Subject: small camera aeroplane under 250 g

Hello,

Our customers fly radio-controlled aeroplanes through a camera in the nose. Many now want one that stays below the 250 g limit, above which the rules get heavier. We'd like you to design a small fixed-wing aeroplane for them, thrown by hand and landed on grass. We expect to sell 20,000 a year, at a price in the middle of the hobby market.

Ready to fly, it must weigh less than 250 g. Of that, 89 g is for the owner's battery and radio receiver. The battery is a 3-cell 11.1 V, 1,000 mAh pack, 72 x 34 x 19 mm and 78 g, with an XT30 plug. The receiver is 18 x 14 x 3.5 mm. We supply the camera with its 400 mW video transmitter: body 24 x 15 x 10 mm, lens 15 mm across, 7 to 28 V, 0.36 A. Motor power may reach 135 W in bursts.

One person throws it, with no runway. It should carry itself at 9 m/s, and its thrust should be at least three quarters of its weight. It must stand a 30 m/s dive and a 5 g pull-out, and fly for ten minutes at cruise. If the radio link drops, it has to fly home by itself. It will come down on its belly, sometimes nose first, and ought to fly again the same day.

Owners change the battery in the field without tools. They should be able to change the motor with a screwdriver. We ship it assembled, in a carton 650 x 430 x 130 mm inside.

The maker is a model-aircraft factory with its own moulding shop. It has no paint line, and final assembly is bench work by hand. Use is on dry days, from 0 to 40 °C.

Regards

The designer's answer:

Positions are in millimetres: x sideways from the centre plane, y aft from the nose, z up from the belly.

**What the throw, the dive and the grass ask for**

- Pull-out: 0.25 kg x 9.81 x 5 = 12.3 N of lift, 6.1 N a wing.
- Dive: 0.5 x 1.225 x 30² = 550 Pa.
- Rough landing: I take 50 g.
- Mass: bought units, with pack and receiver, come to about 150 g. Airframe, wires and glue share the rest.

**Decisions**

1. **No separate tail.** With a carton 430 long, a tail could sit about 250 behind the wing and would need some 0.023 m². In 6 mm foam that is 6 g, before its boom and linkage, and with the full payload the finished design has only 1 g to spare. A tailless wing with a reflexed section does without it. Span is 570 and area about 0.08 m². At 250 g and a lift coefficient of 0.8 it carries itself at 7.9 m/s.

2. **One propeller, behind.** In front it would cross the camera's view and meet the ground first. A 127 propeller on the thrust line at z = 42 would reach 21 below the belly. The three-blade 76 one stays 4 above it. A 1406 motor of 2,600 rpm/V drives it directly. At 3.7 mN·m an ampere, 8 A gives 0.030 N·m and a 12 A burst 0.044 N·m. I estimate 2.4 N of thrust.

3. **Wings swept forward.** The pack belongs in front, under a hatch, and the spar must not cross the hatch opening. So the root starts at y = 163.5 and the spar lies at 194, just behind the hatch. Forward sweep brings the mean quarter-chord point to about y = 189. Unswept from the same root it would be 207, and the pack would have to move 240 x 18 / 78 = 55 aft, into the autopilot. The price is a wing that tends to twist further under load.

4. **Bead foam.** About 1.2 litres of expanded polypropylene at 42 g/l weighs 50 g. At 60 g/l the aircraft would pass 260 g. A 0.5 mm ABS shell over some 0.22 m² of surface would weigh 115 g. The foam also springs back after a knock. White and black beads replace paint.

5. **A spar through the body.** A 4 x 3 carbon tube, 300 long, joins the wings. The pull-out bends it by 6.1 N x 95 = 580 N·mm. Over a section modulus of 4.3 mm³ that is 135 MPa, low for pultruded carbon. The body's foam grips it, and two tapes hold each root. Outboard of x = 150 the foam carries the wing.

6. **Two fins.** Each has about 65 cm². One fin of 130 cm² with a 100 chord would stand 130 above the deck and not fit the carton. Two reach z = 104. They slide on from behind and snap over bosses onto tape.

7. **Elevons on a moulded hinge.** The closing mould crushes a web 0.7 thick and 3 wide, so there are no hinge parts. At 20 degrees it strains 0.35 x 0.35 / 3 = 4 per cent. The autopilot's end points keep flight within that, since the linkage can reach 46. In the dive, full pressure on 141 x 26 of elevon gives at most 0.026 N·m. Through a 13 arm and a 15 horn the servo sees 0.023 N·m, against 0.05 rated and 0.16 at stall. Play of 0.05 at each end of the pushrod leaves the elevon 0.4 degrees.

8. **A drive that draws out aft.** The motor sits on a filled-nylon bracket, whose flat tongue slides into an ABS sleeve glued in the tail. Two screws from below clamp plastic on plastic, not foam. The motor's plug passes on edge through a way of 5.8 x 11.7 beside the sleeve. The spare is sold as a complete drive, with bracket, plug and propeller fitted, so these two screws are all that the owner undoes.

9. **A nose that takes the knock.** The pack stands against the bay's front wall. At 50 g it pushes with 38 N on about 235 mm², or 0.16 MPa, where this foam starts to yield near 0.2. Behind it are 34 for the plugs. With the pack there I expect the balance near y = 167, ahead of the marks at 172. A 0.3 PET film covers the belly back to y = 218, the same film guards the leading edges, and a foam hump shields each servo arm.

10. **Air through the body.** A scoop under the lens cools the video transmitter. Inlets under the nose and a scoop in the top deck feed the bays, and air leaves by vents over the speed controller.

11. **Flying home.** The autopilot needs a gyro, an accelerometer and a barometer, and a satellite receiver under the top deck. Its processor, regulator and barometer aren't in the model yet. The autopilot's own pocket holds it square to about 0.6 degrees. The controller's 5 V, 2 A output covers two stalled servos and the small units: 2 x 0.65 + 0.15 = 1.45 A. Only the two servo leads share a kind of socket, and each servo's is on its own side.

12. **A motor that waits for the throw.** The propeller passes behind the launching hand, and a gyro feels turning but not a push. So one chip on the autopilot's board holds gyro and accelerometer. A throw to 8 m/s over 1.5 m takes 8² / (2 x 1.5) = 21 m/s², while an aircraft held nose up feels only 9.8. The autopilot takes more than 15 m/s² forward for 0.1 s as a throw, and frees the motor 0.3 s after the push ends, about 2.4 m beyond the hand. Even with no lift the aircraft would drop only 0.44 m in that time. Neither the throttle nor the flight home can start the motor sooner. Once the throttle is closed, the satellite speed is under 2 m/s and height and attitude have stood still for 2 s, the motor is held off until the next throw. The throttle counts because an aircraft flying level at 9 m/s into a 9 m/s wind also stands still over the ground; with the throttle closed it would sink.

**Bought**

Motor, propeller, servos, speed controller, satellite receiver, motion sensor, aerials, connectors, carbon, magnets, hook-and-loop tape for the pack, a silicone band for the camera, snap clevises, screws, the propeller's nut and inserts.

**How the pieces are made at 20,000 a year**

- Body halves, hatch, rear cover, wings and fins: steam-moulded foam. It needs draft, and trailing edges no thinner than 3.
- Belly cover and edge guards: vacuum-formed adhesive-backed film, trimmed on a router.
- Fairing, tab, magnet holders, sleeve and autopilot support: injection-moulded ABS. Horns and keepers are nylon, and the motor bracket is glass-filled nylon.
- Pushrods: bent and threaded stainless wire.
- Tapes and pads: die-cut.
- Autopilot board: two-layer FR4 with all parts on top.

**Leads**

- Battery wires run aft past the autopilot to the speed controller. The camera's lead branches off on the aircraft's side of the XT30, so one plug cuts everything.
- Servo leads lie in slits under the wings and enter at the roots.
- Both aerials stand in the side walls behind the pack.

**Order of assembly**

1. Film and sleeve go on the belly, then speed controller and autopilot into it.
2. The drive slides in from aft and takes its two screws.
3. The satellite receiver is taped into the upper body, which is glued on over keys.
4. Spar next, then the wings, each with its linkage and fin.
5. Receiver, camera, fairing, rear cover and propeller.
6. Pack and hatch.

To change the motor, lift the rear cover, unplug it, undo two screws and draw the drive out aft. The spare drive goes in the same way back.

**Check against the brief**

| Target | Verdict |
|---|---|
| Under 250 g | 240 g with the pack named, 249 g with the full 89 g, both worked out without the autopilot's missing chips and the tail skid; 1 g is too thin a margin to promise, so to be lightened and tested |
| Carton 650 x 430 x 130 | Met: 570 x 379 x 104 |
| Owner's pack, receiver and your camera | Met: pack in a bay 106 x 51, about 20 high between its pad and the hatch; receiver on the bay's side wall, behind the pack; camera in a notch 21 x 20 |
| 135 W burst | 11.1 V x 12 A = 133 W worked out; to be tested |
| Carries itself at 9 m/s | 7.9 worked out; to be tested |
| Thrust three quarters of weight | About equal to weight, estimated; to be tested |
| 30 m/s and 5 g | Spar and servos hold by the sums above; foam beyond the spar and wing twist not shown, to be worked out and then tested |
| Ten minutes | Needs under 4.8 A on average from 0.8 Ah; to be tested |
| Flies home | Not shown until the autopilot is complete; then to be tested |
| Belly and nose landings | Open: a blade can strike first (see below); to be tested once that is mended |
| Pack without tools | Met: magnets hold the hatch with about 8 N, and pack and plugs pull off by hand |
| Motor with a screwdriver | Met with the spare drive: two bracket screws, one screwdriver. A bare motor would also take a 1.5 hex key for its own screws and an 8 spanner for the propeller nut, so the spare is sold as a complete drive; it costs more than a bare motor |
| 0 to 40 °C | Cooling to be tested |
| Price | Not costed; to be worked out before release |

**Weak spots**

- With the full payload the margin is 1 g, and foam 1 g/l denser uses it up. The foam pieces must lose weight before release, and finished aircraft need weighing.
- A blade that stops pointing down is only 4 above belly level, so it can strike on landing. About 1 degree nose-up is enough (4 / 205). The tail needs a skid that reaches lower, which isn't in the model yet.
- The propeller passes behind the launching hand. The autopilot holds the motor off until the aircraft is clear, but a stumble can pass for a throw, so open the throttle only after the throw. After a stumble, lay the aircraft still for 2 s with the throttle closed, or a lost link could start the motor in the hand. After landing the hold takes 2 s to return, and only with the throttle closed, so close the throttle before reaching for the aircraft. If it comes down on the flight home with the motor running, the hold waits until the link is back and the throttle closed. Both lost-link cases stay open: the autopilot must begin the flight home only well above the launch point, and end it in a glide with the motor off. The delay at the throw costs height; it and the hold after landing have to be tested before the aircraft is sold.
- There is no fuse or switch. Pulling the XT30 is the only way to cut power. Please tell us whether you want either.
- On the ground the video transmitter has no airflow and must wait at its lowest power. Its lead has only supply wires, so it needs a control wire unless yours switches by itself; please confirm.
- The camera comes out only after its glued fairing is peeled off.

design.py (build123d, millimetres) builds the pieces and their assembly, and ends with product, the parts list, where each made piece names the folder of its shop programs. Its other words: bodies: what moves as one, the first standing still; joins: how the copies of a body hold; joints: a tree, each at 0 in the pose drawn; after: joints that move first; loose: taken away before the rest moves; loops: pins that close a linkage; cables: drawn only; order: each copy with the way it comes from, and how far; show: about six seconds of the product at work; limbs: a latch, tab or flap that bends as part of its piece; yearly: how many are made in a year; spec: the ratings, loads, sizes and flows of such a product; turn: leaves its place by turning; drives: what moves each axis; tools: tool points with their payload; balances: it walks, flies, swims or balances. Part 1 of 3:

FILE: design.py
"""A forward-swept foam wing with two elevons and a pusher propeller.

x runs to the left wing tip, y from the nose aft, z up from the belly cover.
"""
import math
from bisect import bisect
from functools import cache
from itertools import accumulate

from build123d import *


SPAN, LENGTH, HEIGHT = 570, 379, 104
EPP_DENSITY = 0.042  # g/cm3 of the bead foam
SIDES = (1, -1)  # left, right
LEAD_IN = 0.6

# ---- Fuselage skin: y, half width, bottom, chine, top, fullness, width of the chamfer
TAIL_Y = 350
SKIN = [
    (0, 17, 8.4, 9.4, 12.6, 3, 2.5),
    (1, 22.5, 6.8, 8.8, 14.8, 3.6, 4),
    (3, 27, 5.3, 8.2, 17.3, 4.1, 5.3),
    (8, 31.6, 3.5, 7.3, 21.3, 4.7, 6.3),
    (20, 35.8, 2, 6.3, 28.4, 4.8, 7),
    (44, 39.2, 0.9, 5.7, 42, 3.5, 7),
    (71, 39.2, 1, 6.2, 51.7, 3.9, 7),
    (100, 38.8, 2.6, 8, 56, 4.3, 7),
    (145, 38.2, 6.6, 12, 58.3, 4.5, 7),
    (190, 37.4, 12, 17.3, 58.4, 4.8, 7),
    (254, 36, 20, 25.2, 54.3, 5.5, 6.8),
    (TAIL_Y, 33.3, 32.6, 37.5, 49.3, 7, 6.6),
]
CHINE_LAND, SIDE_LEAN = 1.2, 1.2
# Shoulder over the wing root: y, outer face, top
SHOULDER = [(154, 35.2, 44.5), (161, 37.4, 48.6), (172, 37.6, 52.8), (185, 37.6, 55), (200, 37.5, 55.5), (240, 36.9, 55), (300, 35.4, 52.8), (TAIL_Y, 33.9, 50.2)]
SHOULDER_FOOT, SHOULDER_IN, SHOULDER_EDGE = 41, 29.5, 2.2
# Seam between belly and upper fuselage: y, z
DECK_Z = 42
SEAM = [(14, 40), (28, 8), (71, 8.2), (100, 10), (145, 14), (190, 19.3), (248, 26.5), (251, DECK_Z)]
KEY_X, KEY_W, KEY_Y, KEY_TOP = 31.3, 3.6, (66, 138), (12, 17)  # locating keys on the seam
POST_X, POST_TOP = 24.7, 46
# Bays
BAY_HALF, BAY_Y, BAY_FLOOR = 25.5, (39, 145), 9
BAY_NECK_Y = 134
TUB_HALF, PILOT_FLOOR, TUB_END = 21.5, 13.4, 320
ESC_FLOOR = [(238, 26), (TUB_END, 35)]
FLOOR = [(BAY_Y[1], PILOT_FLOOR), (186, PILOT_FLOOR), (204, 21), (204.3, 28.5), (213.7, 28.5), (214, 22.5), *ESC_FLOOR]
CEILING = [(242.2, 47), (243, 43.5), (252, 43.5)]
DUCT_X, DUCT_W, DUCT_END, DUCT_TOP, WELL_L = 19, 14, 48, 4, 7  # air inlets under the nose
# Side recess with its grip
RECESS = [(76, 5), (77, 13), (81, 20), (90, 24.5), (120, 31.5), (150, 37.6), (162, 39.6)]
RECESS_X, RECESS_TAPER, RECESS_LEAN, RECESS_END = 37.6, 0.011, 0.035, 251
GRIP_Y, GRIP_PITCH, GRIP_COUNT, GRIP_DEPTH = 169, 4, 14, 0.8
# Nose
NOSE_CURVE = [(5.5, 20.4), (22, 32.8), (49.5, 45.6)]
PAD_HALF, HOUSING_HALF, HOUSING_Y, HOUSING_R = 19, 23.4, (20, 39), 4
NOTCH_HALF, NOTCH_Y, NOTCH_FLOOR = 10.5, (14.5, 34.5), 14.5
STEP_HALF, STEP_TOP = 20, 20
# Camera's cooling: air enters by the chin's scoop under the lens (85 mm2), passes under, beside and over the case, and leaves over the pack.
# At 15 m/s about 0.4 L/s holds the case 40 K above the air at 3.6 W; on the ground the transmitter waits at its lowest power.
AIR_FLOOR, CHIN_R = 12, 6
GUTTER_HALF, PASSAGE_HALF, OUTLET_HALF = 5.5, 9, 21  # under the camera, behind it, and over the pack
LIP_Y, LIP_Z = 44.7, 35.5
LENS_Z, LENS_D, LENS_Y = 24.5, 15, 8.5
FAIRING_WALL, FAIRING_END = 1.4, 45
HOOD = [(11, 9.3, 28, 5.5, 33.4), (20, 13, 31, 8.8, 40), (24, 13.8, 32.6, 9.8, 41.8), (FAIRING_END + 1, 16, 41, 12, 46)]  # y, half base, shoulder, half top, top
# Hatch
RAIL_Z = 45
RAIL = [(43.5, 29), (85, 39.6), (136, RAIL_Z)]
HATCH_REAR = [(185, RAIL_Z), (195, 65)]
HATCH_WAIST, WAIST_Z, WAIST_LEAN = [(60, 75), (26.8, 175), (26.3, 200)], 54, 16
HATCH_GAP = 0.2
HOLLOW_HALF, HOLLOW_Z = 21, 47.5  # hollow, tongue and lips under the hatch
HOLLOW = [(53, 26), (57.5, 39), (83, 45), (111, 48.4), (149, 51), (152, HOLLOW_Z)]
TONGUE_HALF, TONGUE = 18, [(45, 35.3), (45.5, 31.5), (53, 31.5), (55, 35.3)]
HATCH_LIP = [(82, 42), (82, 35.8), (131, 41.5), (131, 47)]
RIB_X, RIB_Y, RIB_W, RIB_H = 16, (51, 189), 5, 1.1
TAB_Y, TAB_L, TAB_T, TAB_TOP, TAB_FOOT = 160, 15, 2, 72, (10, 20, 1.2)
MAGNET_X, MAGNET_Y, MAGNET_D, MAGNET_H = 27.5, 143, 5, 2
MAGNET_SEAT_D = MAGNET_D + 0.2
HOLDER_W, HOLDER_TAIL, HOLDER_H = 8.4, MAGNET_X - TUB_HALF, 3.2
# Top deck
DECK_DISH, DECK_TILT = (224, 54.8, 36, 54), -3.6  # y, floor, width, length
SCOOP_HALF, SCOOP = 12, [(200, 60), (200, 56.8), (209, 51), (209, 46), (215, 46), (217, 60)]
GPS_Y, GPS_SIDE, GPS_H, GPS_ROOF = 231, 22, 6.2, 50.5  # its pocket opens downward
COVER_Y, COVER_L, COVER_W, COVER_T, COVER_Z, COVER_TILT = 295, 82, 41, 4.5, 48, -2.9
COVER_SQUEEZE, COVER_LEDGE = 0.2, 3
FINGER_HALF, FINGER = 7.5, [(244, 60), (244, 55), (250, 47), (258, 47), (258, 60)]  # a fingertip gets under the cover's front edge
VENT_X, VENT_L, VENT_W, VENT_PITCH, VENT_COUNT, VENT_SLANT = 10, 13, 4.5, 13, 5, 30
# Belly cover: straight lengths and (angle, radius) bends, from its front edge
FILM = 0.3
SKID_Y, SKID_NOSE, SKID_NOSE_R = 17, 4.7, 400
SKID = [1, (SKID_NOSE, SKID_NOSE_R), 114.7, (20, 20), 30.9, (-13, 30), 11]
SKID_PLAN = [(27.5, SKID_Y), (31, 44), (31, 62), (27, 152), (21, 169), (23.5, 218.5)]
SKID_TONGUE = [(11, SKID_Y), (13.5, 29), (18.5, 42), (26.8, 56.5), (26, 36), (24.3, SKID_Y)]
SKID_NOTCH_R = 1.1
KEEL_LEAN = 0.35

# ---- Wing sections: leading edge; trailing edge; hinge y, top, bottom; crest and deepest point (run, z); size of the nose
ROOT_X, WING_TOP, ROOT_LE, ROOT_TE = 30, 50, 163.5, 339
TRAILING_T = 3  # the foam fills no thinner edge
WING = [
    ((ROOT_X, ROOT_LE, 40.6), (ROOT_X, ROOT_TE, 41.2), (292, 45.6, 38.3), (48, WING_TOP), (45, 36.5), 1),
    ((47, ROOT_LE, 40.8), (47, ROOT_TE, 41.7), (293.5, 45.7, 38.6), (48, WING_TOP), (45, 36.7), 1),
    ((69, 160.4, 41.2), (69, 327.6, 43), (295.8, 45.8, 39), (46, WING_TOP), (42, 37), 1),
    ((257, 133.7, 43.3), (264, 239, 47.5), (213.8, 45.8, 41.9), (29, WING_TOP), (28, 40.6), 1),
    ((266.5, 147, 48), (SPAN / 2, 237, 59), (212, 57.6, 54.4), (25, 53), (25, 49.4), 0.42),
]
# Nose of the aerofoil, which the guard wraps: from the lower edge round to the upper
NOSE_R, NOSE_DIP = 2, 3
NOSE = [10, (-139, NOSE_R), 0.5, (-29, 17), 3.2]
GUARD_X, GUARD_L, GUARD_CORNER = 159, 181, 3
ROOT_RIB = [(36, 255, 48.7), (33.5, ROOT_TE - 0.5, 46)]  # outer face, y, top
TAPE_T, TAPE_SEAT, FIN_PLAY = 0.5, 0.35, 0.1  # the tapes are squeezed by 30 %
FRONT_TAPE, REAR_TAPE = (223, 43.3, 26, 8), (322, 43.3, 24, 4)  # y, z, length, height
SPAR_Y, SPAR_Z, SPAR_D, SPAR_BORE, SPAR_L = 194, 44, 4, 3, 300
SPAR_GRIP = 0.3  # the fuselage's foam grips it
LEAD_Y, LEAD_Z, SLIT_W, SLIT_END = 203.5, 39.5, 2, 95  # servo lead
ROOT_HOLE, ROOT_HOLE_Z = (10, 6), 40.5  # passes the servo's plug
MARK_X, MARK_Y, MARK_L = 98.5, 172, 13  # balance marks at the aft limit, 5 to 7 % of the mean chord ahead of the neutral point
HUMP_X, HUMP_W, HUMP_R, HUMP = 123.7, 16, 2, [(171, 39), (184, 30), (197, 27.3)]
# Fin seat: y, half width, half height
SEAT_X, SEAT_Z = 85, 43.5
FIN_SEAT = [(230, 5, 4.5), (250, 10.5, 6.3), (280, 12.5, 6.2), (319, 11, 6)]
CHANNEL_X, CHANNEL_Z, CHANNEL = (84.7, 84), (39, 48), [(2.4, 220.5), (4.1, 228), (4.8, 245), (4.8, 335)]  # lower, upper; half width, y
# A boss in each channel: the jaw's nose rides up its ramp and holds the sunk tape clear, then drops in front of it and sets the tape down
CATCH_Y, CATCH_RAMP, CATCH_W, CATCH_H = (239.5, 266.5), 8, 7, 0.7

# ---- Elevon and its drive, measured along the hinge (a), square to it (b) and up from it
SWEEP, HINGE_AT = 23, (111, 278, 45.3)
# The hinge is a web that the closing mould crushes to five times the foam's density; it strains 4 % at the 20 degrees of flight, 8 % at full travel
ELEVON_A, ELEVON_GAP, WEB, WEB_FOOT, WEB_TOP = (-1, 140), 1.2, 3, -0.5, 0.2
GROOVE = [(-WEB / 2, WEB_FOOT), (WEB / 2, WEB_FOOT), (5.4, -9), (-2.4, -9)]
ELEVON_RIBS, ELEVON_RIB_A, ELEVON_RIB_R = (8.5, 15.5), (5, 134), 0.9
ROD_B, ROD_D, ROD_L = 4.8, 1.2, 134  # carbon rod under the elevon
HORN_A, HORN_T, HORN_PIN = 44, 2, (3.5, -15)
HORN_SEAT, HORN_SLOPE, HORN_FOOT = (6, -3.9), 8, (8, 13, 1)
PEG_D, PEG_TOP, KEEPER_Z, KEEPER_W, KEEPER_T = 1.8, 2, 0.5, 4, 0.7
SERVO_A, SERVO_B, SERVO_Z = 33.9, -57, -5.3  # on the output's axis, at the top of the case
SERVO_H, SERVO_L, SERVO_T, SERVO_OFFSET, SERVO_CROWN = 22, 23, 12, 5.5, 4
SERVO_EAR, SPLINE_D, SPLINE_L = (-5, 2, 32), 4.8, 3  # 9 g servo with a 21-tooth spline
ARM_R, ARM_T, ARM_HUB = 13, 1.5, 6.8
RIM = (22, -51.5, 31, 35)  # raised rim round the servo: a, b and its sizes
HUMP_END = -70.5
DRIVER_D, DRIVER_DROP, DRIVER_TILT = 6, 1.3, 12  # groove by which a screwdriver reaches the arm's screw
WIRE_D, WIRE_BEND, WIRE_TAIL, WIRE_THREAD = 1.2, 1.8, 3.5, 7
WIRE_STEP = 2 * WIRE_BEND + ARM_T
EYE_LAND = 0.6  # the arm's eye is countersunk from both sides down to this land, so that it passes round the Z-bend
CLEVIS_L, CLEVIS_H, CLEVIS_W, CLEVIS_GAP, CLEVIS_FORK = 19, 3.6, 4.5, 2.3, 9
PIN_D, PIN_PLAY = 1.6, 0.05  # the play at both ends of the pushrod leaves the elevon 0.4 degrees
PIN_NECK, PIN_BARB_L, CHEEK_SLIT = 1.25, 0.6, (0.4, 6)  # the barb is no thicker than the pin, so it passes the horn's eye
WIRE_PITCH, CLEVIS_BORE = 0.25, 8.4  # the unclipped clevis turns on the M1.2 thread to set the elevon's neutral, and the horn locks it
ARM_A = HORN_A - WIRE_STEP / 2
LINK_RUN, LINK_RISE = HORN_PIN[0] - SERVO_B, HORN_PIN[1] - SERVO_Z + ARM_R
LINK_L, LINK_SLOPE = math.hypot(LINK_RUN, LINK_RISE), math.degrees(math.atan2(LINK_RISE, LINK_RUN))
WIRE_L = round(LINK_L - CLEVIS_L + WIRE_THREAD, 1)

# ---- Fin sections: z, leading edge, trailing edge, thickness
FIN_X, FIN_Z, FIN_LEAN = 86, 43, (19.3, 15)
FIN = [(17, 294, 358, 5.6), (24, 277, 358, 6.6), (35.5, 222, 354, 8.6), (FIN_Z, 222, 352, 8.8), (51, 223, 352, 8.4), (68, 280, 357.5, 6.5), (101.6, 317, 369, 5.8), (102.8, 319, 369, 4.2)]
FIN_EDGE = [(357.5, 17.8, 11), (350, 39, 0), (349.5, 50, 0), (367.5, 104.5, 6)]  # trailing edge: y, z, corner radius
FIN_STUB, FIN_STUB_Z = [(96, 319.3), (93.8, 332), (93.3, 346), (90, 349)], (40, 45.5)
FIN_TAPE = (sum(CATCH_Y) / 2, 26, 5)  # y, length, width

# ---- Propeller drive
THRUST_Z, PLATE_T, PLATE_W, PLATE_Z, PLATE_D = 42, 2.5, 35, (-7, 5), 19
MOTOR_Y = TAIL_Y + PLATE_T
MOTOR_PCD = 12  # four M2 holes of a 1406 motor
MOTOR_HOLES = [(sx * MOTOR_PCD / 8**0.5, sz * MOTOR_PCD / 8**0.5) for sx in SIDES for sz in SIDES]
WIRE_SLOT_X, WIRE_SLOT = 14, (5.3, 6)  # a notch in each end of the plate takes the wires from the side: depth, height
PLUG_WAY_H = 11.7  # the motor's plug leaves on edge beside the bracket seat, through a way that the plate covers
BLADE_L, BLADE_W, BLADE_T, DRAFT = 26, 20, 3.4, 0.5  # the bracket's tongue
SCREW_X, SCREW_Y, SCREW_PILOT, SCREW_CLEAR = 5.2, 341, 1.8, 2.4
INSERT_D, INSERT_L = 3, 3  # M2 heat-set inserts
SLEEVE_L, SLEEVE_W, SLEEVE_H, SLEEVE_PLAY, SLEEVE_CORNER, BOSS_D, BOSS_DROP = 27, 23.4, 6.6, 0.15, 0.5, 5, 6.2
BELL_D, BELL_Z, BASE_T, STATOR_D, STACK_Z, STACK_L, TUBE_D = 18.4, (3.6, 12.6), 2.8, 14, 4.3, 6, 6.4
SHAFT_D, STUD_D, BEARING_D, BEARING_W, BEARING_Z = 2, 5, 5, 2.5, (0.9, 8.6)
PROP_D, HUB_D, HUB_L = 76, 11.5, 6.5  # 3 inch, on an M5 stud
# Blade: radius, chord, thickness, angle, rake
BLADE = [(4.5, 7, 2.6, 48, 0), (10, 11, 1.8, 44, 1), (17, 13.2, 1.4, 40, 1.4), (25, 13, 1.1, 36, 1.7), (32, 11.4, 0.9, 32, 2.1), (PROP_D / 2 - 0.2, 8.4, 0.7, 28, 2.5)]

# ---- Equipment
PAD_T, PAD, PAD_CORNER = 1, (14, 16), 1  # mounting tape
CAMERA, CAMERA_Y, DAMPER = (15, 10, 24), 28, (10, 11, 4)  # the notch squeezes each pad to 3
BATTERY, HOOK_PAD = (34, 72, 19), (25, 50, 2)
BATTERY_Y = BAY_Y[0] + BATTERY[1] / 2  # the pack stands against the bay's front wall, which takes it in a nose-in; the balance is then at y 167
# Polarised connectors: width, height, lengths of the halves
XT30, MR30, RCY = (5.2, 10.2, 13.7, 6.4), (11.3, 5.3, 10, 7), (3.8, 6.6, 12, 7)
XT30_AT, RCY_AT, BALANCE_AT, CORE_D = (-3.7, 132), (21.3, 84), (11, 120), 1
PILOT_Y, BOARD, BOARD_T, BOARD_R, BOARD_HOLES = 166, 36, 1.2, 3, 30.5  # 30.5 flight controller pattern
TRAY_T, TRAY_POST_D, TRAY_H, TRAY_PLAY, PILOT_PAD = 1.2, 4.6, 6.6, 0.3, 34
TRAY_FLOOR = PILOT_FLOOR - PAD_T - TRAY_T
BOARD_Z = TRAY_FLOOR + PAD_T + TRAY_H
MOTION_SENSOR = (2.5, 3, 0.9)  # gyro and accelerometer in one chip; it feels the throw, before which the motor stays off
# JST sockets: pitch, length beyond the end pins, depth behind and before the pins, height, pin, hole in the board
JST = {"XH": (2.5, 4.9, 3.4, 2.35, 7, 0.64, 0.95), "PH": (2, 3.9, 2.8, 1.7, 6, 0.5, 0.75), "ZH": (1.5, 3, 2.2, 1.3, 4.5, 0.5, 0.73)}
SHROUD, SOCKET_FLOOR, PIN_TAIL, PLUG_RISE, PLUG_KEY, PLUG_PLAY = 0.5, 1.2, 3.2, 2, 1.6, 0.05
# Each lead has a socket of its own kind, and each servo one on its own side: series, pins, x, y, turn
HEADERS = {"left servo": ("PH", 3, 14.5, 5.5, -90), "throttle": ("XH", 3, 6.3, 14, 0), "satellite": ("PH", 4, -6.3, 14, 0),
           "radio": ("ZH", 3, -15.2, -5.5, 90), "right servo": ("PH", 3, -13.4, 5.5, -90)}
ESC, ESC_RUN, ESC_X, ESC_YAW, ESC_LEAD_Z = (15.5, 39, 6.5), 34, 4, -12, PAD_T + 2.5  # it points at the wires' channel
PHASE_PITCH, PHASE_LEAD = 3.5, 7
RADIO, RADIO_AT = (14, 18, 3.5), (-BAY_HALF, 120, 27)  # on the battery bay's wall, under the hatch
# Both aerials stand upright in the side walls, behind the pack and outside its shadow
AERIAL_D, AERIAL_X, AERIAL_Y, AERIAL_TOP, AERIAL_SLIT = 3, 28, 155, 41.5, 1.6
VIDEO_AERIAL, RADIO_AERIAL = (13, 13), (3, 23)  # sleeve and whip: a dipole for 5.8 GHz, a quarter wave in its insulation for 2.4 GHz


# ---------------------------------------------------------------- shapes that several pieces share

def face_of(points):
    return Face(Wire.make_polygon(points))


def across(points, x0, x1):
    """A side outline (y, z), drawn out from x0 to x1."""
    return Solid.extrude(face_of([(x0, y, z) for y, z in points]), (x1 - x0, 0, 0))


def upright(points, z0, z1):
    """A plan outline (x, y), drawn up from z0 to z1."""
    return Solid.extrude(face_of([(x, y, z0) for x, y in points]), (0, 0, z1 - z0))


def block(x0, x1, y0, y1, z0, z1):
    return Solid.make_box(abs(x1 - x0), y1 - y0, z1 - z0, Plane((min(x0, x1), y0, z0)))


def rod(d, start, end):
    way = Vector(end) - Vector(start)
    return Solid.make_cylinder(d / 2, way.length, Plane(start, z_dir=way))


def spar_bore(mouth, end, play):
    """For the spar, with a lead-in at its mouth."""
    way = math.copysign(1, end - mouth)
    radius = (SPAR_D + play) / 2
    lead_in = Solid.make_cone(radius + LEAD_IN + 0.2, radius, LEAD_IN + 0.2, Plane((mouth - way * 0.2, SPAR_Y, SPAR_Z), z_dir=(way, 0, 0)))
    return lead_in.fuse(rod(2 * radius, (mouth - way, SPAR_Y, SPAR_Z), (end, SPAR_Y, SPAR_Z)))


def both_sides(half):
    """The whole plan outline from its left half."""
    return [*half, *((-x, y) for x, y in reversed(half))]


def pair(shape):
    return [shape, shape.mirror(Plane.YZ)]


def between(rows, at, spacing=lambda v: v):
    """The row at a place along a table, on curves that pass through its rows and never overshoot them."""
    places = [spacing(r[0]) for r in rows]
    steps = [b - a for a, b in zip(places, places[1:])]
    rates = [[(v - u) / h for u, v in zip(a[1:], b[1:])] for a, b, h in zip(rows, rows[1:], steps)]
    slopes = [rates[0], *([2 * p * q / (p + q) if p * q > 0 else 0 for p, q in zip(a, b)] for a, b in zip(rates, rates[1:])), rates[-1]]
    k = min(max(bisect(places, spacing(at)) - 1, 0), len(steps) - 1)
    t, h = (spacing(at) - places[k]) / steps[k], steps[k]
    return [(1 + 2 * t) * (1 - t) ** 2 * a + t * (1 - t) ** 2 * h * p + t * t * (3 - 2 * t) * b + t * t * (t - 1) * h * q
            for a, b, p, q in zip(rows[k][1:], rows[k + 1][1:], slopes[k], slopes[k + 1])]


def track(start, heading, moves, offset=0):
    """Straights and bends in a plane, moved to the left by offset: two points for a straight, three for a bend."""
    here, angle, parts = complex(*start), math.radians(heading), []
    left = lambda a: complex(-math.sin(a), math.cos(a))
    for move in moves:
        if isinstance(move, tuple):
            turn, radius = math.radians(move[0]), math.copysign(move[1], move[0])
            centre = here + radius * left(angle)
            parts.append([centre + (offset - radius) * left(angle + turn * k / 2) for k in range(3)])
            angle += turn
            here = centre - radius * left(angle)
        else:
            ahead = here + move * left(angle) / 1j
            parts.append([here + offset * left(angle), ahead + offset * left(angle)])
            here = ahead
    return [[(p.real, p.imag) for p in part] for part in parts]


def edges_of(parts, place):
    return [(Edge.make_line if len(part) == 2 else Edge.make_three_point_arc)(*(place(*p) for p in part)) for part in parts]


def band(one, other, x):
    """The face between two tracks (y, z)."""
    ends = [[one[0][0], other[0][0]], [one[-1][-1], other[-1][-1]]]
    return Face(Wire(edges_of([*one, *other, *ends], lambda y, z: (x, y, z))))


def outline_x(parts, closing, x0, x1):
    """Straights and bends (y, z), closed by corner points and drawn out from x0 to x1."""
    corners = [parts[-1][-1], *closing, parts[0][0]]
    wire = Wire(edges_of([*parts, *zip(corners, corners[1:])], lambda y, z: (x0, y, z)))
    return Solid.extrude(Face(wire), (x1 - x0, 0, 0))


# ---------------------------------------------------------------- fuselage

def skin_row(y):
    return between(SKIN, y, math.sqrt)


def skin_z(x, y):
    half, _, chine, top, full, _ = skin_row(y)
    return chine + (top - chine) * (1 - (x / half) ** full) ** (1 / full)


def skin_section(y):
    half, bottom, chine, top, full, chamfer = skin_row(y)
    foot = chine + CHINE_LAND
    high, lean = top - foot, (top - foot) * math.tan(math.radians(SIDE_LEAN))
    turns = [k * math.pi / 600 for k in range(601)]
    rise = [math.sin(t) ** (2 / full) if 0 < k < 600 else 0 for k, t in enumerate(turns)]
    fine = [Vector((half - lean * r) * math.copysign(abs(math.cos(t)) ** (2 / full), math.cos(t)), y, foot + high * r) for t, r in zip(turns, rise)]
    run = [0, *accumulate((b - a).length for a, b in zip(fine, fine[1:]))]
    spots = [(bisect(run, s := run[-1] * k / 20) - 1, s) for k in range(1, 20)]
    points = [fine[0], *(fine[i] + (fine[i + 1] - fine[i]) * ((s - run[i]) / (run[i + 1] - run[i])) for i, s in spots), fine[-1]]
    ways = [(b - a).normalized() * (run[-1] / 20) for a, b in (points[:2], points[-2:])]
    crown = Edge.make_spline(points, ways, parameters=list(range(21)), scale=False)
    corners = [(-half, foot), (-half, chine), (chamfer - half, bottom), (half - chamfer, bottom), (half, chine), (half, foot)]
    return Wire([crown, *edges_of(zip(corners, corners[1:]), lambda x, z: (x, y, z))])


@cache
def skin():
    return Solid.make_loft([skin_section(TAIL_Y * (k / 29) ** 2) for k in range(30)])


@cache
def shoulder():
    wires = []
    for k in range(21):
        y = SHOULDER[0][0] + (TAIL_Y - SHOULDER[0][0]) * (k / 20) ** 1.5
        out, top = between(SHOULDER, y)
        corners = [(SHOULDER_IN - 3, SHOULDER_FOOT), (out, SHOULDER_FOOT), (out - 0.2, top - SHOULDER_EDGE), (out - SHOULDER_EDGE, top), (SHOULDER_IN, top), (SHOULDER_IN - 3, top - 2.6)]
        wires.append(Wire.make_polygon([(x, y, z) for x, z in corners]))
    return Solid.make_loft(wires)


def under_nose_curve(half, lift=0):
    curve = [(y - lift * lean, z + lift * math.sqrt(1 - lean**2)) for (y, z), lean in zip(NOSE_CURVE, (0.68, 0.55, 0.3))]
    return outline_x([curve], [(curve[-1][0], 12), (curve[0][0], 12)], -half, half)


@cache
def nose_pad():
    """The seat of the camera fairing, and the housing behind it."""
    with BuildPart() as pad:
        add(under_nose_curve(HOUSING_HALF) & block(-30, 30, HOUSING_Y[0] - 2, 60, 0, 60))
        fillet(pad.edges().filter_by(GeomType.CIRCLE), HOUSING_R)
        add(upright(both_sides([(PAD_HALF - 1, HOUSING_Y[0]), (HOUSING_HALF + 0.5, HOUSING_Y[1]), (HOUSING_HALF + 0.5, 60)]), 0, 60), mode=Mode.INTERSECT)
        add(under_nose_curve(PAD_HALF) & fairing_plan(0.4))
    return pad.part


def fairing_plan(inset=0):
    with BuildPart() as plan:
        with BuildSketch():
            Polygon(*both_sides([(PAD_HALF - inset - 0.5, NOSE_CURVE[0][0] - 0.2 + 2 * inset), (PAD_HALF - inset, FAIRING_END)]), align=None)
            fillet(vertices().group_by(Axis.Y)[0], 3.5)
        extrude(amount=60)
    return plan.part


@cache
def below_seam():
    """The belly's share of the fuselage, with the keys, the step behind the camera and the tail posts."""
    with BuildPart() as share:
        add(across([(-20, SEAM[0][1]), *SEAM, (370, DECK_Z), (370, -20), (-20, -20)], -60, 60))
        add(block(-STEP_HALF, STEP_HALF, 15, BAY_Y[0], 0, STEP_TOP))
        key = [(KEY_Y[0] - 1, 0), (KEY_Y[0], KEY_TOP[0]), (KEY_Y[1], KEY_TOP[1]), (KEY_Y[1] + 1, 0)]
        add(pair(across(key, KEY_X - KEY_W / 2, KEY_X + KEY_W / 2)))
        add(pair(block(POST_X, 60, ROOT_TE + 0.2, 370, 30, POST_TOP)))
    return share.part


@cache
def room():
    """The bays inside the upper fuselage, open below and under the hatch."""
    front = [(BAY_Y[0], 0), (BAY_Y[0], STEP_TOP), (LIP_Y, STEP_TOP), (LIP_Y, LIP_Z), (52, LIP_Z), (52, 46), (BAY_NECK_Y, 46), (BAY_NECK_Y, 0)]
    middle = [(BAY_NECK_Y - 1, 0), (BAY_NECK_Y - 1, CEILING[0][1]), *CEILING, (CEILING[-1][0], 0)]
    half, gps = COVER_W / 2 - COVER_LEDGE, GPS_SIDE / 2 + 0.2
    with BuildPart() as bays:
        add(across(front, -BAY_HALF, BAY_HALF))
        add(block(-BAY_HALF, BAY_HALF, BAY_NECK_Y - 1, BAY_Y[1], 0, 16))
        add(across(middle, -TUB_HALF, TUB_HALF))
        # The pack's seat against the front wall, and the camera's air passage through that wall
        add(block(-OUTLET_HALF, OUTLET_HALF, BAY_Y[0], LIP_Y + 1, 0, LIP_Z))
        add(block(-PASSAGE_HALF, PASSAGE_HALF, NOTCH_Y[1] - 0.5, BAY_Y[0] + 1, 0, LIP_Z))
        # The satellite receiver's pocket, and the aerials' sockets
        add(block(-gps, gps, GPS_Y - gps, GPS_Y + gps, 40, GPS_ROOF))
        add(pair(rod(AERIAL_D + 0.1, (AERIAL_X, AERIAL_Y, 0), (AERIAL_X, AERIAL_Y, RAIL_Z))))
        add(block(-half, half, CEILING[-1][0] - 1, TUB_END, 30, CEILING[-1][1]))
        add(tail_pockets())
    return bays.part


@cache
def tail_pockets():
    """Room for the bracket seat, the motor's screw heads, its wires and its plug."""
    floor = ESC_FLOOR[-1][1]
    with BuildPart() as pockets:
        add(block(-SLEEVE_W / 2, SLEEVE_W / 2, TAIL_Y - SLEEVE_L, TAIL_Y + 2, THRUST_Z - SLEEVE_H / 2, THRUST_Z + SLEEVE_H / 2))
        add(pair(block(SLEEVE_W / 2 - 1, WIRE_SLOT_X + 2.5, TUB_END - 1, TAIL_Y + 2, THRUST_Z - 4.5, THRUST_Z + SLEEVE_H / 2)))
        add(block(SLEEVE_W / 2, PLATE_W / 2, TUB_END - 1, TAIL_Y + 2, floor, floor + PLUG_WAY_H))
        add(block(-7, 7, TAIL_Y - 2.6, TAIL_Y + 2, THRUST_Z - 6.6, THRUST_Z + 12))
    return pockets.part


@cache
def tubs():
    """The floors of the bays, sunk into the belly."""
    with BuildPart() as sunk:
        add(block(-BAY_HALF, BAY_HALF, *BAY_Y, BAY_FLOOR, 60))
        add(across([*FLOOR, (TUB_END, 60), (BAY_Y[1], 60)], -TUB_HALF, TUB_HALF))
        # The autopilot's pocket, with its lead-in
        with BuildSketch(Plane.XY.offset(TRAY_FLOOR)):
            with Locations((0, PILOT_Y)):
                RectangleRounded(BOARD + TRAY_PLAY, BOARD + TRAY_PLAY, BOARD_R)
        extrude(amount=PILOT_FLOOR - TRAY_FLOOR)
        chamfer(sunk.edges().filter_by(lambda e: abs(e.center().Z - PILOT_FLOOR) < 0.01 and max(abs(e.center().X), abs(e.center().Y - PILOT_Y)) < BOARD / 2 + 1), LEAD_IN - 0.2)
    return sunk.part


def over_rail(gap=0):
    parts = [RAIL, [RAIL[-1], (HATCH_REAR[0][0] + gap, RAIL_Z)]]
    return outline_x(parts, [(HATCH_REAR[1][0] + gap, HATCH_REAR[1][1]), (RAIL[0][0], HATCH_REAR[1][1])], -50, 50)


def hatch_waist(gap=0):
    """The hatch narrows between the shoulders, on faces that lean outward."""
    wires = []
    for z in (20, 70):
        out = gap + (z - WAIST_Z) * math.tan(math.radians(WAIST_LEAN))
        wires.append(Wire.make_polygon([(x, y, z) for x, y in both_sides([(x + out, y) for x, y in [(HATCH_WAIST[0][0], 30), *HATCH_WAIST]])]))
    return Solid.make_loft(wires, ruled=True)


@cache
def hatch_share(gap=0):
    clear = HATCH_GAP - gap
    return (over_rail(gap) & hatch_waist(gap)) - block(-HOUSING_HALF - clear, HOUSING_HALF + clear, 0, NOSE_CURVE[-1][0] + clear, 0, 70)


@cache
def wing_pocket():
    """The left wing root's seat in the side of the fuselage."""
    rib = [(ROOT_RIB[0][1], 41), ROOT_RIB[0][1:], ROOT_RIB[1][1:], (ROOT_TE + 0.2, ROOT_RIB[1][2]), (ROOT_TE + 0.2, 41)]
    return Solid.extrude(Face(aerofoil(*WING[0])), (32, 0, 0)).fuse(across(rib, ROOT_X, ROOT_X + 32))


@cache
def side_recess():
    """The left side's shallow scoop, with the grooves of the grip."""
    floor = lambda y: RECESS_X - (y - RECESS[0][0]) * RECESS_TAPER
    grip = [(floor(y := GRIP_Y + k * GRIP_PITCH / 2) - GRIP_DEPTH * (k % 2), y) for k in range(2 * GRIP_COUNT + 1)]
    plan = [(floor(70), 70), *grip, (floor(260), 260), (62, 260), (62, 70)]
    wall = Solid.extrude(face_of([(x, y, 0) for x, y in plan]), (-50 * RECESS_LEAN, 0, 50))
    corners = [RECESS[-1], (RECESS_END, RECESS[-1][1]), (RECESS_END, RECESS[0][1]), RECESS[0]]
    place = lambda y, z: (30, y, z)
    side = Wire([Edge.make_spline([place(*p) for p in RECESS]), *edges_of(zip(corners, corners[1:]), place)])
    return wall & Solid.extrude(Face(side), (30, 0, 0))


def root_holes():
    """For the spar and the left servo's plug."""
    (length, high), mouth = ROOT_HOLE, ROOT_X - LEAD_IN
    rims = [(TUB_HALF, 0), (mouth, 0), (ROOT_X + 0.2, LEAD_IN + 0.2)]
    wires = [Wire.make_polygon([(x, LEAD_Y + y, ROOT_HOLE_Z + z) for y, z in both_sides([(length / 2 + grow, -high / 2 - grow), (length / 2 + grow, high / 2 + grow)])]) for x, grow in rims]
    return [spar_bore(ROOT_X, TUB_HALF, -SPAR_GRIP), Solid.make_loft(wires, ruled=True)]


@cache
def camera_notch():
    """With the scoop in the chin, and the gutter that leads its air under the camera."""
    with BuildPart() as notch:
        with BuildSketch(Plane.XZ.offset(2)):
            with Locations((0, AIR_FLOOR)):
                RectangleRounded(LENS_D + 0.4, 60, CHIN_R, align=(Align.CENTER, Align.MIN))
        extrude(amount=-2 - (CAMERA_Y - CAMERA[1] / 2 - 2))
        add(block(-NOTCH_HALF, NOTCH_HALF, *NOTCH_Y, NOTCH_FLOOR, 60))
        add(block(-GUTTER_HALF, GUTTER_HALF, *NOTCH_Y, AIR_FLOOR, NOTCH_FLOOR))
    return notch.part


COVER_PLACE = Location((0, COVER_Y, COVER_Z), (COVER_TILT, 0, 0))


def make_upper_fuselage():
    with BuildPart() as upper:
        add(skin())
        add(pair(shoulder()))
        add(nose_pad())
        add(below_seam(), mode=Mode.SUBTRACT)
        add(hatch_share(HATCH_GAP), mode=Mode.SUBTRACT)
        add(room(), mode=Mode.SUBTRACT)
        add(camera_notch(), mode=Mode.SUBTRACT)
        # Sides: wing seats, scoops and grips
        for tool in (wing_pocket(), side_recess(), *root_holes()):
            add(pair(tool), mode=Mode.SUBTRACT)
        # Magnet seats in the rails
        with BuildSketch(Plane.XY.offset(RAIL_Z - HOLDER_H)):
            with Locations((MAGNET_X, MAGNET_Y), Location((-MAGNET_X, MAGNET_Y), 180)):
                add(holder_outline())
        extrude(amount=HOLDER_H + 1, mode=Mode.SUBTRACT)
        # Slits for the aerials' leads
        add(pair(block(TUB_HALF - 1, AERIAL_X, AERIAL_Y - AERIAL_SLIT / 2, AERIAL_Y + AERIAL_SLIT / 2, AERIAL_TOP - 1, RAIL_Z + 1)), mode=Mode.SUBTRACT)
        # Deck: a shallow dish with the air scoop, and the finger notch of the rear cover
        with BuildSketch(Plane(Location((0, *DECK_DISH[:2]), (DECK_TILT, 0, 0)))):
            RectangleRounded(DECK_DISH[2] - 2, DECK_DISH[3] - 2, 5)
        extrude(amount=5, taper=-25, mode=Mode.SUBTRACT)
        add(across(SCOOP, -SCOOP_HALF, SCOOP_HALF), mode=Mode.SUBTRACT)
        add(across(FINGER, -FINGER_HALF, FINGER_HALF), mode=Mode.SUBTRACT)
        # Rear compartment: the cover's recess and the opening under it
        with BuildSketch(Plane(COVER_PLACE)):
            RectangleRounded(COVER_W - 2 * COVER_SQUEEZE, COVER_L - 2 * COVER_SQUEEZE, 4)
        extrude(amount=10, mode=Mode.SUBTRACT)
        half = COVER_W / 2 - COVER_LEDGE
        add(block(-half, half, COVER_Y - COVER_L / 2 + COVER_LEDGE, COVER_Y + COVER_L / 2 - 1, 40, 60), mode=Mode.SUBTRACT)
    return upper.part


def skid_track(offset=0):
    """The belly cover's upper face."""
    sag = SKID_NOSE_R * (1 - math.cos(math.radians(SKID_NOSE))) + SKID[0] * math.sin(math.radians(SKID_NOSE))
    return track((SKID_Y - 0.1, FILM + sag), -SKID_NOSE, SKID, offset)


def keel():
    line, wires = skid_track(), []
    for half, y in SKID_PLAN:
        low = -1 if y < 200 else 14
        high = skin_row(y)[1] + 2
        wires.append(Wire.make_polygon([(x, y, z) for x, z in both_sides([(half - KEEL_LEAN, low), (half + KEEL_LEAN * (high - low - 1), high)])]))
    return Solid.make_loft(wires, ruled=True) & outline_x(line, [(line[-1][-1][0], 30), (line[0][0][0], 30)], -40, 40)


def make_belly():
    with BuildPart() as belly:
        add(skin())
        add(nose_pad())
        add(below_seam(), mode=Mode.INTERSECT)
        add(keel())
        # Floors of the battery bay, the autopilot's bay and the rear compartment
        add(block(-BAY_HALF, BAY_HALF, BAY_Y[0], 100, 7, BAY_FLOOR))
        add(across([(200, 18), *FLOOR[2:], (TUB_END, 32), (250, 25)], -TUB_HALF, TUB_HALF))
        add(tubs(), mode=Mode.SUBTRACT)
        # Camera notch, and the passage from it to the battery bay
        add(camera_notch(), mode=Mode.SUBTRACT)
        add(block(-PASSAGE_HALF, PASSAGE_HALF, NOTCH_Y[1] - 0.5, BAY_Y[0] + 1, AIR_FLOOR, 30), mode=Mode.SUBTRACT)
        # Air inlets, which rise into the battery bay
        with BuildSketch(Plane.XY.offset(DUCT_TOP)):
            with Locations(*((s * DUCT_X, DUCT_END / 2) for s in SIDES)):
                RectangleRounded(DUCT_W, DUCT_END, 2)
        extrude(amount=-6, taper=-3, mode=Mode.SUBTRACT)
        with BuildSketch(Plane.XY.offset(DUCT_TOP - 1)):
            with Locations(*((s * (DUCT_X - 0.5), DUCT_END - WELL_L / 2 - 0.5) for s in SIDES)):
                RectangleRounded(DUCT_W - 2, WELL_L, 2)
        extrude(amount=8, mode=Mode.SUBTRACT)
        # Tail: wing seats, the bracket seat's pocket and its screws' holes
        add(pair(wing_pocket()), mode=Mode.SUBTRACT)
        add(tail_pockets(), mode=Mode.SUBTRACT)
        with Locations(*((s * SCREW_X, SCREW_Y, 35) for s in SIDES)):
            Cylinder(BOSS_D / 2 + 0.05, 14, mode=Mode.SUBTRACT)
    return belly.part


def skid_outline():
    with BuildSketch() as outline:
        Polygon(*both_sides([*SKID_TONGUE, *SKID_PLAN]), align=None)
        fillet(vertices().filter_by(lambda v: abs(v.Y - max(y for _, y in SKID_TONGUE)) < 0.01), SKID_NOTCH_R)
    return outline.sketch


def make_belly_cover():
    with BuildPart() as cover:
        extrude(band(skid_track(), skid_track(-FILM), -40), amount=80, dir=(1, 0, 0))
        extrude(skid_outline(), amount=30, both=True, mode=Mode.INTERSECT)
    return cover.part


def hatch_rib():
    wires = []
    for k in range(17):
        t = (1 - math.cos(math.pi * (k + 1) / 18)) / 2
        y = RIB_Y[0] + (RIB_Y[1] - RIB_Y[0]) * t
        grown = min(1, math.sqrt(min(y - RIB_Y[0], RIB_Y[1] - y) / 16))
        half, high = RIB_W / 2 * grown + 1, (RIB_H + 0.6) * grown - 0.6
        corners = [(-half, -2), (-half, -0.8), (-0.8, high), (0.8, high), (half, -0.8), (half, -2)]
        wires.append(Wire.make_polygon([(RIB_X + x, y, skin_z(RIB_X + x, y) + z) for x, z in corners]))
    return Solid.make_loft(wires)


@cache
def hatch_hollow():
    hollow = across([*HOLLOW, (190, HOLLOW_Z), (190, 26)], -HOLLOW_HALF, HOLLOW_HALF)
    w, l, t = TAB_FOOT
    return hollow.fuse(block(-w / 2 - 0.1, w / 2 + 0.1, TAB_Y + (TAB_L - l) / 2 - 0.1, TAB_Y + (TAB_L + l) / 2 + 0.1, 40, HOLLOW_Z + t))


def make_hatch():
    with BuildPart() as hatch:
        add(skin())
        add(pair(hatch_rib()))
        add(hatch_share(), mode=Mode.INTERSECT)
        add(across(TONGUE, -TONGUE_HALF, TONGUE_HALF))
        add(pair(across(HATCH_LIP, HOLLOW_HALF, BAY_HALF - HATCH_GAP)))
        add(hatch_hollow(), mode=Mode.SUBTRACT)
        add(block(-TAB_T / 2 - 0.03, TAB_T / 2 + 0.03, TAB_Y - 0.05, TAB_Y + TAB_L + 0.05, 40, 65), mode=Mode.SUBTRACT)
        with Locations(*((s * MAGNET_X, MAGNET_Y, RAIL_Z) for s in SIDES)):
            Cylinder(MAGNET_SEAT_D / 2, 2 * MAGNET_H, mode=Mode.SUBTRACT)
    return hatch.part


def make_pull_tab():
    """Its origin lies on top of the foot, under the blade's front edge."""
    high = TAB_TOP - HOLLOW_Z - TAB_FOOT[2]
    with BuildPart() as tab:
        with BuildSketch(Plane.YZ):
            Polygon((0, 0), (TAB_L, 0), (TAB_L, high), (5, high), (0, high - 12), align=None)
            fillet(vertices().group_by(Axis.Y)[-1], 1.2)
            with Locations((9.5, high - 5.5), (8.5, high - 10)):
                SlotOverall(6, 1.8, rotation=-20, mode=Mode.SUBTRACT)
        extrude(amount=TAB_T / 2, both=True)
        # Foot, which thins toward its edges for draft
        width, length, thick = TAB_FOOT
        with BuildSketch(Plane.XZ.offset((length - TAB_L) / 2)):
            Polygon(*both_sides([(TAB_T / 2, -thick), (width / 2, 0.1 - thick), (width / 2, -0.05), (TAB_T / 2, 0)]), align=None)
        extrude(amount=-length)
    return tab.part


@cache
def holder_outline():
    with BuildSketch() as outline:
        Circle(HOLDER_W / 2)
        Rectangle(HOLDER_TAIL, HOLDER_W, align=(Align.MAX, Align.CENTER))
    return outline.sketch


def make_magnet_holder():
    with BuildPart() as holder:
        extrude(holder_outline(), amount=-HOLDER_H, taper=1)
        Cylinder(MAGNET_SEAT_D / 2, 2 * MAGNET_H, mode=Mode.SUBTRACT)
        chamfer(holder.edges().filter_by(GeomType.CIRCLE).group_by(Axis.Z)[-1].sort_by(SortBy.RADIUS)[0], 0.3)
    return holder.part


def make_rear_cover():
    skew = VENT_L / 2 * math.tan(math.radians(VENT_SLANT))
    with BuildPart() as cover:
        with BuildSketch():
            RectangleRounded(COVER_W, COVER_L, 4)
        extrude(amount=COVER_T)
        chamfer(cover.edges().group_by(Axis.Z)[-1], 0.8)
        chamfer(cover.edges().group_by(Axis.Z)[0], 0.4)
        with BuildSketch():
            with Locations((VENT_X, -3)):
                with GridLocations(0, VENT_PITCH, 1, VENT_COUNT):
                    Polygon(*((sx * VENT_L / 2, sx * skew + sy * VENT_W / 2) for sx, sy in ((-1, -1), (1, -1), (1, 1), (-1, 1))), align=None)
            mirror(about=Plane.YZ)
        extrude(amount=COVER_T, taper=-3, mode=Mode.SUBTRACT)
    return cover.part


def hood(wall=0):
    wires = []
    for k, (y, base, knee, flat, top) in enumerate(HOOD):
        corners = both_sides([(base - wall, 15), (base - wall, knee - wall * 0.4), (flat - wall * 0.5, top - wall * (1.25, 1.2, 1.05, 1)[k])])
        wires.append(Wire.make_polygon([(x, y + wall * (1, 0.2, 0.1, 0)[k], z) for x, z in corners]))
    return Solid.make_loft(wires, ruled=True)


def make_camera_fairing():
    with BuildPart() as fairing:
        add(under_nose_curve(PAD_HALF + 1, FAIRING_WALL))
        add(hood())
        add(fairing_plan(), mode=Mode.INTERSECT)
        add(under_nose_curve(PAD_HALF + 2), mode=Mode.SUBTRACT)
        add(block(-30, 30, 0, NOSE_CURVE[0][0], 0, NOSE_CURVE[0][1]), mode=Mode.SUBTRACT)
        add(hood(FAIRING_WALL), mode=Mode.SUBTRACT)
        with BuildSketch(Plane.XZ.offset(-NOTCH_Y[0])):
            with Locations((0, LENS_Z)):
                Circle(LENS_D / 2 + 0.2)
        extrude(amount=NOTCH_Y[0], taper=-1, mode=Mode.SUBTRACT)
    return fairing.part


# ---------------------------------------------------------------- wings

def hinge_frame(side):
    """x along the hinge, y aft and square to it, z up."""
    return Location((side * HINGE_AT[0], *HINGE_AT[1:]), (0, 0, -side * SWEEP))


HINGE = hinge_frame(1)


def nose_track(offset=0):
    """The aerofoil's nose (aft, up), about its foremost point."""
    dip = math.radians(NOSE_DIP)
    start = (NOSE_R * (1 - math.sin(dip)) + NOSE[0] * math.cos(dip), -NOSE_R * math.cos(dip) - NOSE[0] * math.sin(dip))
    return track(start, 180 - NOSE_DIP, NOSE, offset)


def aerofoil(lead, trail, hinge, crest, deepest, size):
    """A reflexed section: nose, crown and belly as far as the hinge line, and a wedge behind it."""
    aft = Vector(trail[0] - lead[0], trail[1] - lead[1], 0)
    chord, tilt = aft.length, (trail[2] - lead[2]) / aft.length * (size < 1)
    run = chord * (hinge[0] - lead[1]) / aft.Y
    place = lambda u, z: Vector(lead[0], lead[1], z) + aft * (u / chord)
    nose = [[(u * size, lead[2] + (w + u * tilt) * size) for u, w in part] for part in nose_track()]
    edges = edges_of(nose, place)
    for (inner, start), peak, end_z in ((nose[-1], crest, hinge[1]), (nose[0][::-1], deepest, hinge[2])):
        slope, first, second = (start[1] - inner[1]) / (start[0] - inner[0]), (peak[0] - start[0]) / 3, (run - peak[0]) / 3
        edges.append(Edge.make_bezier(place(*start), place(start[0] + first * 0.8, start[1] + slope * first * 0.8), place(peak[0] - first, peak[1] - tilt * first), place(*peak)))
        edges.append(Edge.make_bezier(place(*peak), place(peak[0] + second, peak[1] + tilt * second), place(run - second, (peak[1] + tilt * 2 * second) * 0.6 + (end_z - tilt * second) * 0.4), place(run, end_z)))
    edge = (TRAILING_T + 0.3 * (size < 1)) / 2
    wedge = [(run, hinge[1]), (chord, trail[2] + edge), (chord, trail[2] - edge), (run, hinge[2])]
    rear = edges_of(zip(wedge, wedge[1:]), place)
    return Wire([*edges[:7], *rear, edges[8].reversed(), edges[7].reversed()])


@cache
def wing_body():
    return Solid.make_loft([aerofoil(*row) for row in WING], ruled=True)


@cache
def elevon_z(a, b):
    """Underside and top of the left wing, up from the hinge."""
    spot = (HINGE * Pos(a, b, -30)).position
    heights = [p.Z - HINGE_AT[2] for p, _ in wing_body().find_intersection_points(Axis(spot, (0, 0, 1)))]
    return min(heights), max(heights)


def carbon_rod_ends():
    middle = sum(ELEVON_A) / 2
    return [Vector(a, ROD_B, elevon_z(a, ROD_B)[0] + ROD_D / 2) for a in (middle - ROD_L / 2, middle + ROD_L / 2)]


def horn_seat():
    """Under the elevon, where the horn's foot begins."""
    return Location((0, *HORN_SEAT), (HORN_SLOPE, 0, 0))

@cache
def wing_undercuts():
    """All that is sunk into the left wing from below."""
    z0, z1 = SERVO_Z - 20, SERVO_Z + SERVO_T / 2
    middle, ear_a = SERVO_B + SERVO_OFFSET, SERVO_A + SERVO_EAR[0]
    start, end = carbon_rod_ends()
    way = (end - start).normalized() * 0.3
    sunk = [
        across(GROOVE, ELEVON_A[0] - 0.5, ELEVON_A[1] + 0.5),
        block(SERVO_A - SERVO_H - 0.05, SERVO_A + SERVO_CROWN + 0.2, middle - SERVO_L / 2 - 0.05, middle + SERVO_L / 2 + 0.05, z0, z1),
        block(ear_a - SERVO_EAR[1] / 2 - 0.2, ear_a + SERVO_EAR[1] / 2 + 0.2, middle - SERVO_EAR[2] / 2 - 0.3, middle + SERVO_EAR[2] / 2 + 0.3, z0, z1),
        block(SERVO_A + SERVO_CROWN, HORN_A + 1.5, SERVO_B - 8, SERVO_B + 9, z0, SERVO_Z + 4.2),
        block(SERVO_A - SERVO_H - 4, SERVO_A - SERVO_H + 1, SERVO_B - 10, SERVO_B - 1, z0, SERVO_Z + 1.5),
        Location((HORN_A, SERVO_B, SERVO_Z - DRIVER_DROP), (0, DRIVER_TILT, 0)) * rod(DRIVER_D, (0, 0, 0), (24, 0, 0)),
        rod(ROD_D + 0.06, start - way, end + way),
        Solid.extrude(face_of([p + Vector(0, s * (ROD_D / 2 + 0.02), 0) for p, s in ((start - way, -1), (end + way, -1), (end + way, 1), (start - way, 1))]), (0, 0, -5)),
        Pos(HORN_A, 0, 0) * horn_seat() * block(-HORN_FOOT[0] / 2 - 0.1, HORN_FOOT[0] / 2 + 0.1, -0.1, HORN_FOOT[1] + 0.1, -5, 0),
    ]
    turn = (HINGE * Pos(SERVO_A - SERVO_H - 2, SERVO_B - 8)).position
    slit = [(ROOT_X - 1, LEAD_Y - SLIT_W / 2), (SLIT_END, LEAD_Y - SLIT_W / 2), (turn.X + 2, turn.Y - 2), (turn.X, turn.Y + 1), (SLIT_END - 8, LEAD_Y + SLIT_W / 2), (ROOT_X - 1, LEAD_Y + SLIT_W / 2)]
    return [*(HINGE * s for s in sunk), upright(slit, 25, LEAD_Z + 1.5 * CORE_D + 0.2)]


def wing_root_cuts():
    """The spar's bore and the seats of the two tapes."""
    tapes = [block(ROOT_X - 1, ROOT_X + TAPE_SEAT, y - l / 2 - 0.2, y + l / 2 + 0.2, z - h / 2 - 0.2, z + h / 2 + 0.2) for y, z, l, h in (FRONT_TAPE, REAR_TAPE)]
    return [spar_bore(ROOT_X, SPAR_L / 2 + 1, 0.05), *tapes]


def servo_hump():
    with BuildPart() as hump:
        add(outline_x([HUMP], [(206, HUMP[-1][1]), (206, 41), (HUMP[0][0], 41)], HUMP_X - 12, HUMP_X + 12))
        taper = face_of([(HUMP_X + x, 160, z) for x, z in both_sides([(HUMP_W / 2 - 0.8, 26), (HUMP_W / 2 + 0.8, 42)])])
        add(Solid.extrude(taper, (0, 50, 0)), mode=Mode.INTERSECT)
        add(HINGE * block(0, 80, HUMP_END, 0, -30, 5), mode=Mode.SUBTRACT)
        fillet(hump.edges().filter_by(lambda e: e.geom_type != GeomType.LINE and abs(e.center().X - HUMP_X) > HUMP_W / 3), HUMP_R)
    return hump.part


@cache
def left_wing_in_place():
    """The left wing with its elevon, in the aircraft's axes."""
    hinge_plane = Plane(HINGE)
    with BuildPart() as wing:
        add(wing_body())
        # Rib along the rear of the root
        add(Solid.make_loft([Wire.make_polygon([(ROOT_X, y, 41.2), (x, y, 41.2), (x, y, top), (ROOT_X, y, top)]) for x, y, top in ROOT_RIB], ruled=True))
        # Fin seat, with the channels that the fin's jaws slide in, their lead-ins and their bosses
        add(Solid.make_loft([Wire(Edge.make_ellipse(w, h, Plane((SEAT_X, y, SEAT_Z), x_dir=(1, 0, 0), z_dir=(0, 1, 0)))) for y, w, h in FIN_SEAT]))
        end, half = FIN_SEAT[-1][0], CHANNEL[-1][0]
        for x, z, way in zip(CHANNEL_X, CHANNEL_Z, (-1, 1)):
            add(upright([(x + u, y) for u, y in both_sides(CHANNEL)], z, z + 8 * way), mode=Mode.SUBTRACT)
            add(across([(end - 3, z), (end + 3, z - 2 * LEAD_IN * way), (end + 3, z)], x - half, x + half), mode=Mode.SUBTRACT)
            add(across([(CATCH_Y[0], z), *((y, z + CATCH_H * way) for y in CATCH_Y), (CATCH_Y[1] + CATCH_RAMP, z)], x - CATCH_W / 2, x + CATCH_W / 2))
        add(block(min(CHANNEL_X) - half - 0.1, SEAT_X + 13, end, 340, 30, 55), mode=Mode.SUBTRACT)
        # Rim round the servo, and the hump that shields its arm
        for drop, grow in ((SERVO_T / 2, 0), (0.5, 7)):
            with BuildSketch(hinge_plane.offset(SERVO_Z - drop)):
                with Locations(RIM[:2]):
                    RectangleRounded(RIM[2] + grow, RIM[3] + grow, 4 + grow / 2)
        loft(ruled=True)
        add(servo_hump())
        # Balance mark
        with BuildSketch(Plane.XY.offset(39)):
            with Locations((MARK_X, MARK_Y)):
                SlotOverall(MARK_L, 2.4)
        extrude(amount=-1.6)
        # Elevon: the crease over the hinge web, two ribs, a round-ended slot at each end, the seat of the keeper and the holes of the pegs
        add(HINGE * across(both_sides([(WEB / 2, WEB_TOP), (WEB / 2 + 0.5, 2)]), ELEVON_A[0] - 0.5, ELEVON_A[1] + 0.5), mode=Mode.SUBTRACT)
        for b in ELEVON_RIBS:
            add(HINGE * rod(2 * ELEVON_RIB_R, *((a, b, elevon_z(a, b)[1] - 0.3) for a in ELEVON_RIB_A)))
        with BuildSketch(hinge_plane):
            with Locations(*((a, 20 - WEB / 2 - 2) for a in (ELEVON_A[0] - ELEVON_GAP / 2, ELEVON_A[1] + ELEVON_GAP / 2))):
                SlotOverall(40, ELEVON_GAP, rotation=90)
            with Locations(*((HORN_A, b) for b in ELEVON_RIBS)):
                Circle(PEG_D / 2 + 0.03)
        extrude(amount=10, both=True, mode=Mode.SUBTRACT)
        with BuildSketch(hinge_plane.offset(KEEPER_Z)):
            with Locations((HORN_A, sum(ELEVON_RIBS) / 2)):
                SlotCenterToCenter(ELEVON_RIBS[1] - ELEVON_RIBS[0] + 2, KEEPER_W + 0.2, rotation=90)
        extrude(amount=3, mode=Mode.SUBTRACT)
        # Hinge groove, servo pocket, lead slit, rod groove, spar bore and tape seats
        for tool in (*wing_undercuts(), *wing_root_cuts()):
            add(tool, mode=Mode.SUBTRACT)
    return wing.part


def make_left_wing():
    """About its hinge line."""
    with BuildPart() as wing:
        add(left_wing_in_place().transform_shape(Matrix(HINGE.inverse().wrapped.Transformation())))
    return wing.part


def make_right_wing():
    with BuildPart() as wing:
        mirror(make_left_wing(), about=Plane.YZ)
    return wing.part


def make_edge_guard():
    with BuildPart() as guard:
        extrude(band(nose_track(), nose_track(FILM), -GUARD_L / 2), amount=GUARD_L, dir=(1, 0, 0))
        # Rounded corners, square to the lower leg
        with BuildSketch(Plane(Location((0, *nose_track(FILM)[0][0]), (-NOSE_DIP, 0, 0)))):
            RectangleRounded(GUARD_L, 30, GUARD_CORNER, align=(Align.CENTER, Align.MAX))
        extrude(amount=12, both=True, mode=Mode.INTERSECT)
    return guard.part


def guard_place(side):
    inner, outer = (Vector(side * x, y, z) for x, y, z in (WING[2][0], WING[3][0]))
    along = (outer - inner).normalized() * side
    middle = inner + (outer - inner) * ((side * GUARD_X - inner.X) / (outer.X - inner.X))
    return Location(Plane(middle, x_dir=along, z_dir=Vector(0, 0, 1) - along * along.Z))


def fin_x(z):
    return FIN_X - abs(z - FIN_Z) * math.tan(math.radians(FIN_LEAN[z < FIN_Z]))


def fin_section(z, lead, trail, thick):
    tilt = math.tan(math.radians(FIN_LEAN[0])) * (z >= FIN[-2][0])
    chord = trail - lead
    half = [(chord, 1.5), (0.7 * chord, 0.41 * thick), (0.38 * chord, 0.5 * thick), (0.15 * chord, 0.43 * thick), (0.04 * chord, 0.27 * thick)]
    points = [(fin_x(z) + x, lead + u, z + x * tilt) for u, x in [*half, (0, 0), *((u, -x) for u, x in reversed(half))]]
    around = Edge.make_spline(points, parameters=[-1, -0.83, -0.61, -0.39, -0.2, 0, 0.2, 0.39, 0.61, 0.83, 1])
    return Wire([around, Edge.make_line(points[-1], points[0])])


def make_left_fin():
    nose, root = FIN[3][1], FIN_STUB[0][1]
    seat, front, rear = CATCH_H + TAPE_SEAT, CATCH_Y[0] - 0.2, CATCH_Y[1] + CATCH_RAMP
    jaw = [(nose - 5, FIN_PLAY + 2 * LEAD_IN), (nose + 5, FIN_PLAY), (front, FIN_PLAY), (front, seat), (CATCH_Y[1] + 1, seat), (rear + 1, FIN_PLAY), (root, FIN_PLAY)]
    with BuildPart() as fin:
        add(Solid.make_loft([fin_section(*row) for row in FIN], ruled=True))
        with BuildSketch(Plane.YZ.offset(50)):
            Polygon((210, FIN_EDGE[0][1]), *(p[:2] for p in FIN_EDGE), (210, FIN_EDGE[-1][1]), align=None)
            for corner_y, corner_z, radius in (FIN_EDGE[0], FIN_EDGE[-1]):
                fillet(vertices().sort_by_distance((corner_y, corner_z))[0], radius)
        extrude(amount=50, mode=Mode.INTERSECT)
        # Stub that fairs the fin into the trailing edge
        with BuildSketch(Plane.XY.offset(FIN_STUB_Z[0])):
            Polygon((FIN_X - 0.5, FIN_STUB[0][1]), *FIN_STUB, (FIN_X - 0.5, FIN_STUB[-1][1]), align=None)
            fillet(vertices().filter_by(lambda v: v.X > FIN_X + 5 and v.Y > FIN_STUB[0][1] + 1), 3)
        extrude(amount=FIN_STUB_Z[1] - FIN_STUB_Z[0])
        # Slot over the wing, with a flared mouth and the sunk seats of the tapes
        add(across([*((y, CHANNEL_Z[0] - gap) for y, gap in jaw), *((y, CHANNEL_Z[1] + gap) for y, gap in jaw[::-1])], 70, 100), mode=Mode.SUBTRACT)
    return fin.part


def make_right_fin():
    with BuildPart() as fin:
        mirror(make_left_fin(), about=Plane.YZ)
    return fin.part


def make_pad(width, length, thick, corner=PAD_CORNER):
    with BuildPart() as pad:
        with BuildSketch():
            RectangleRounded(width, length, corner)
        extrude(amount=thick)
    return pad.part


def make_front_root_tape():
    return make_pad(FRONT_TAPE[3], FRONT_TAPE[2], TAPE_T)
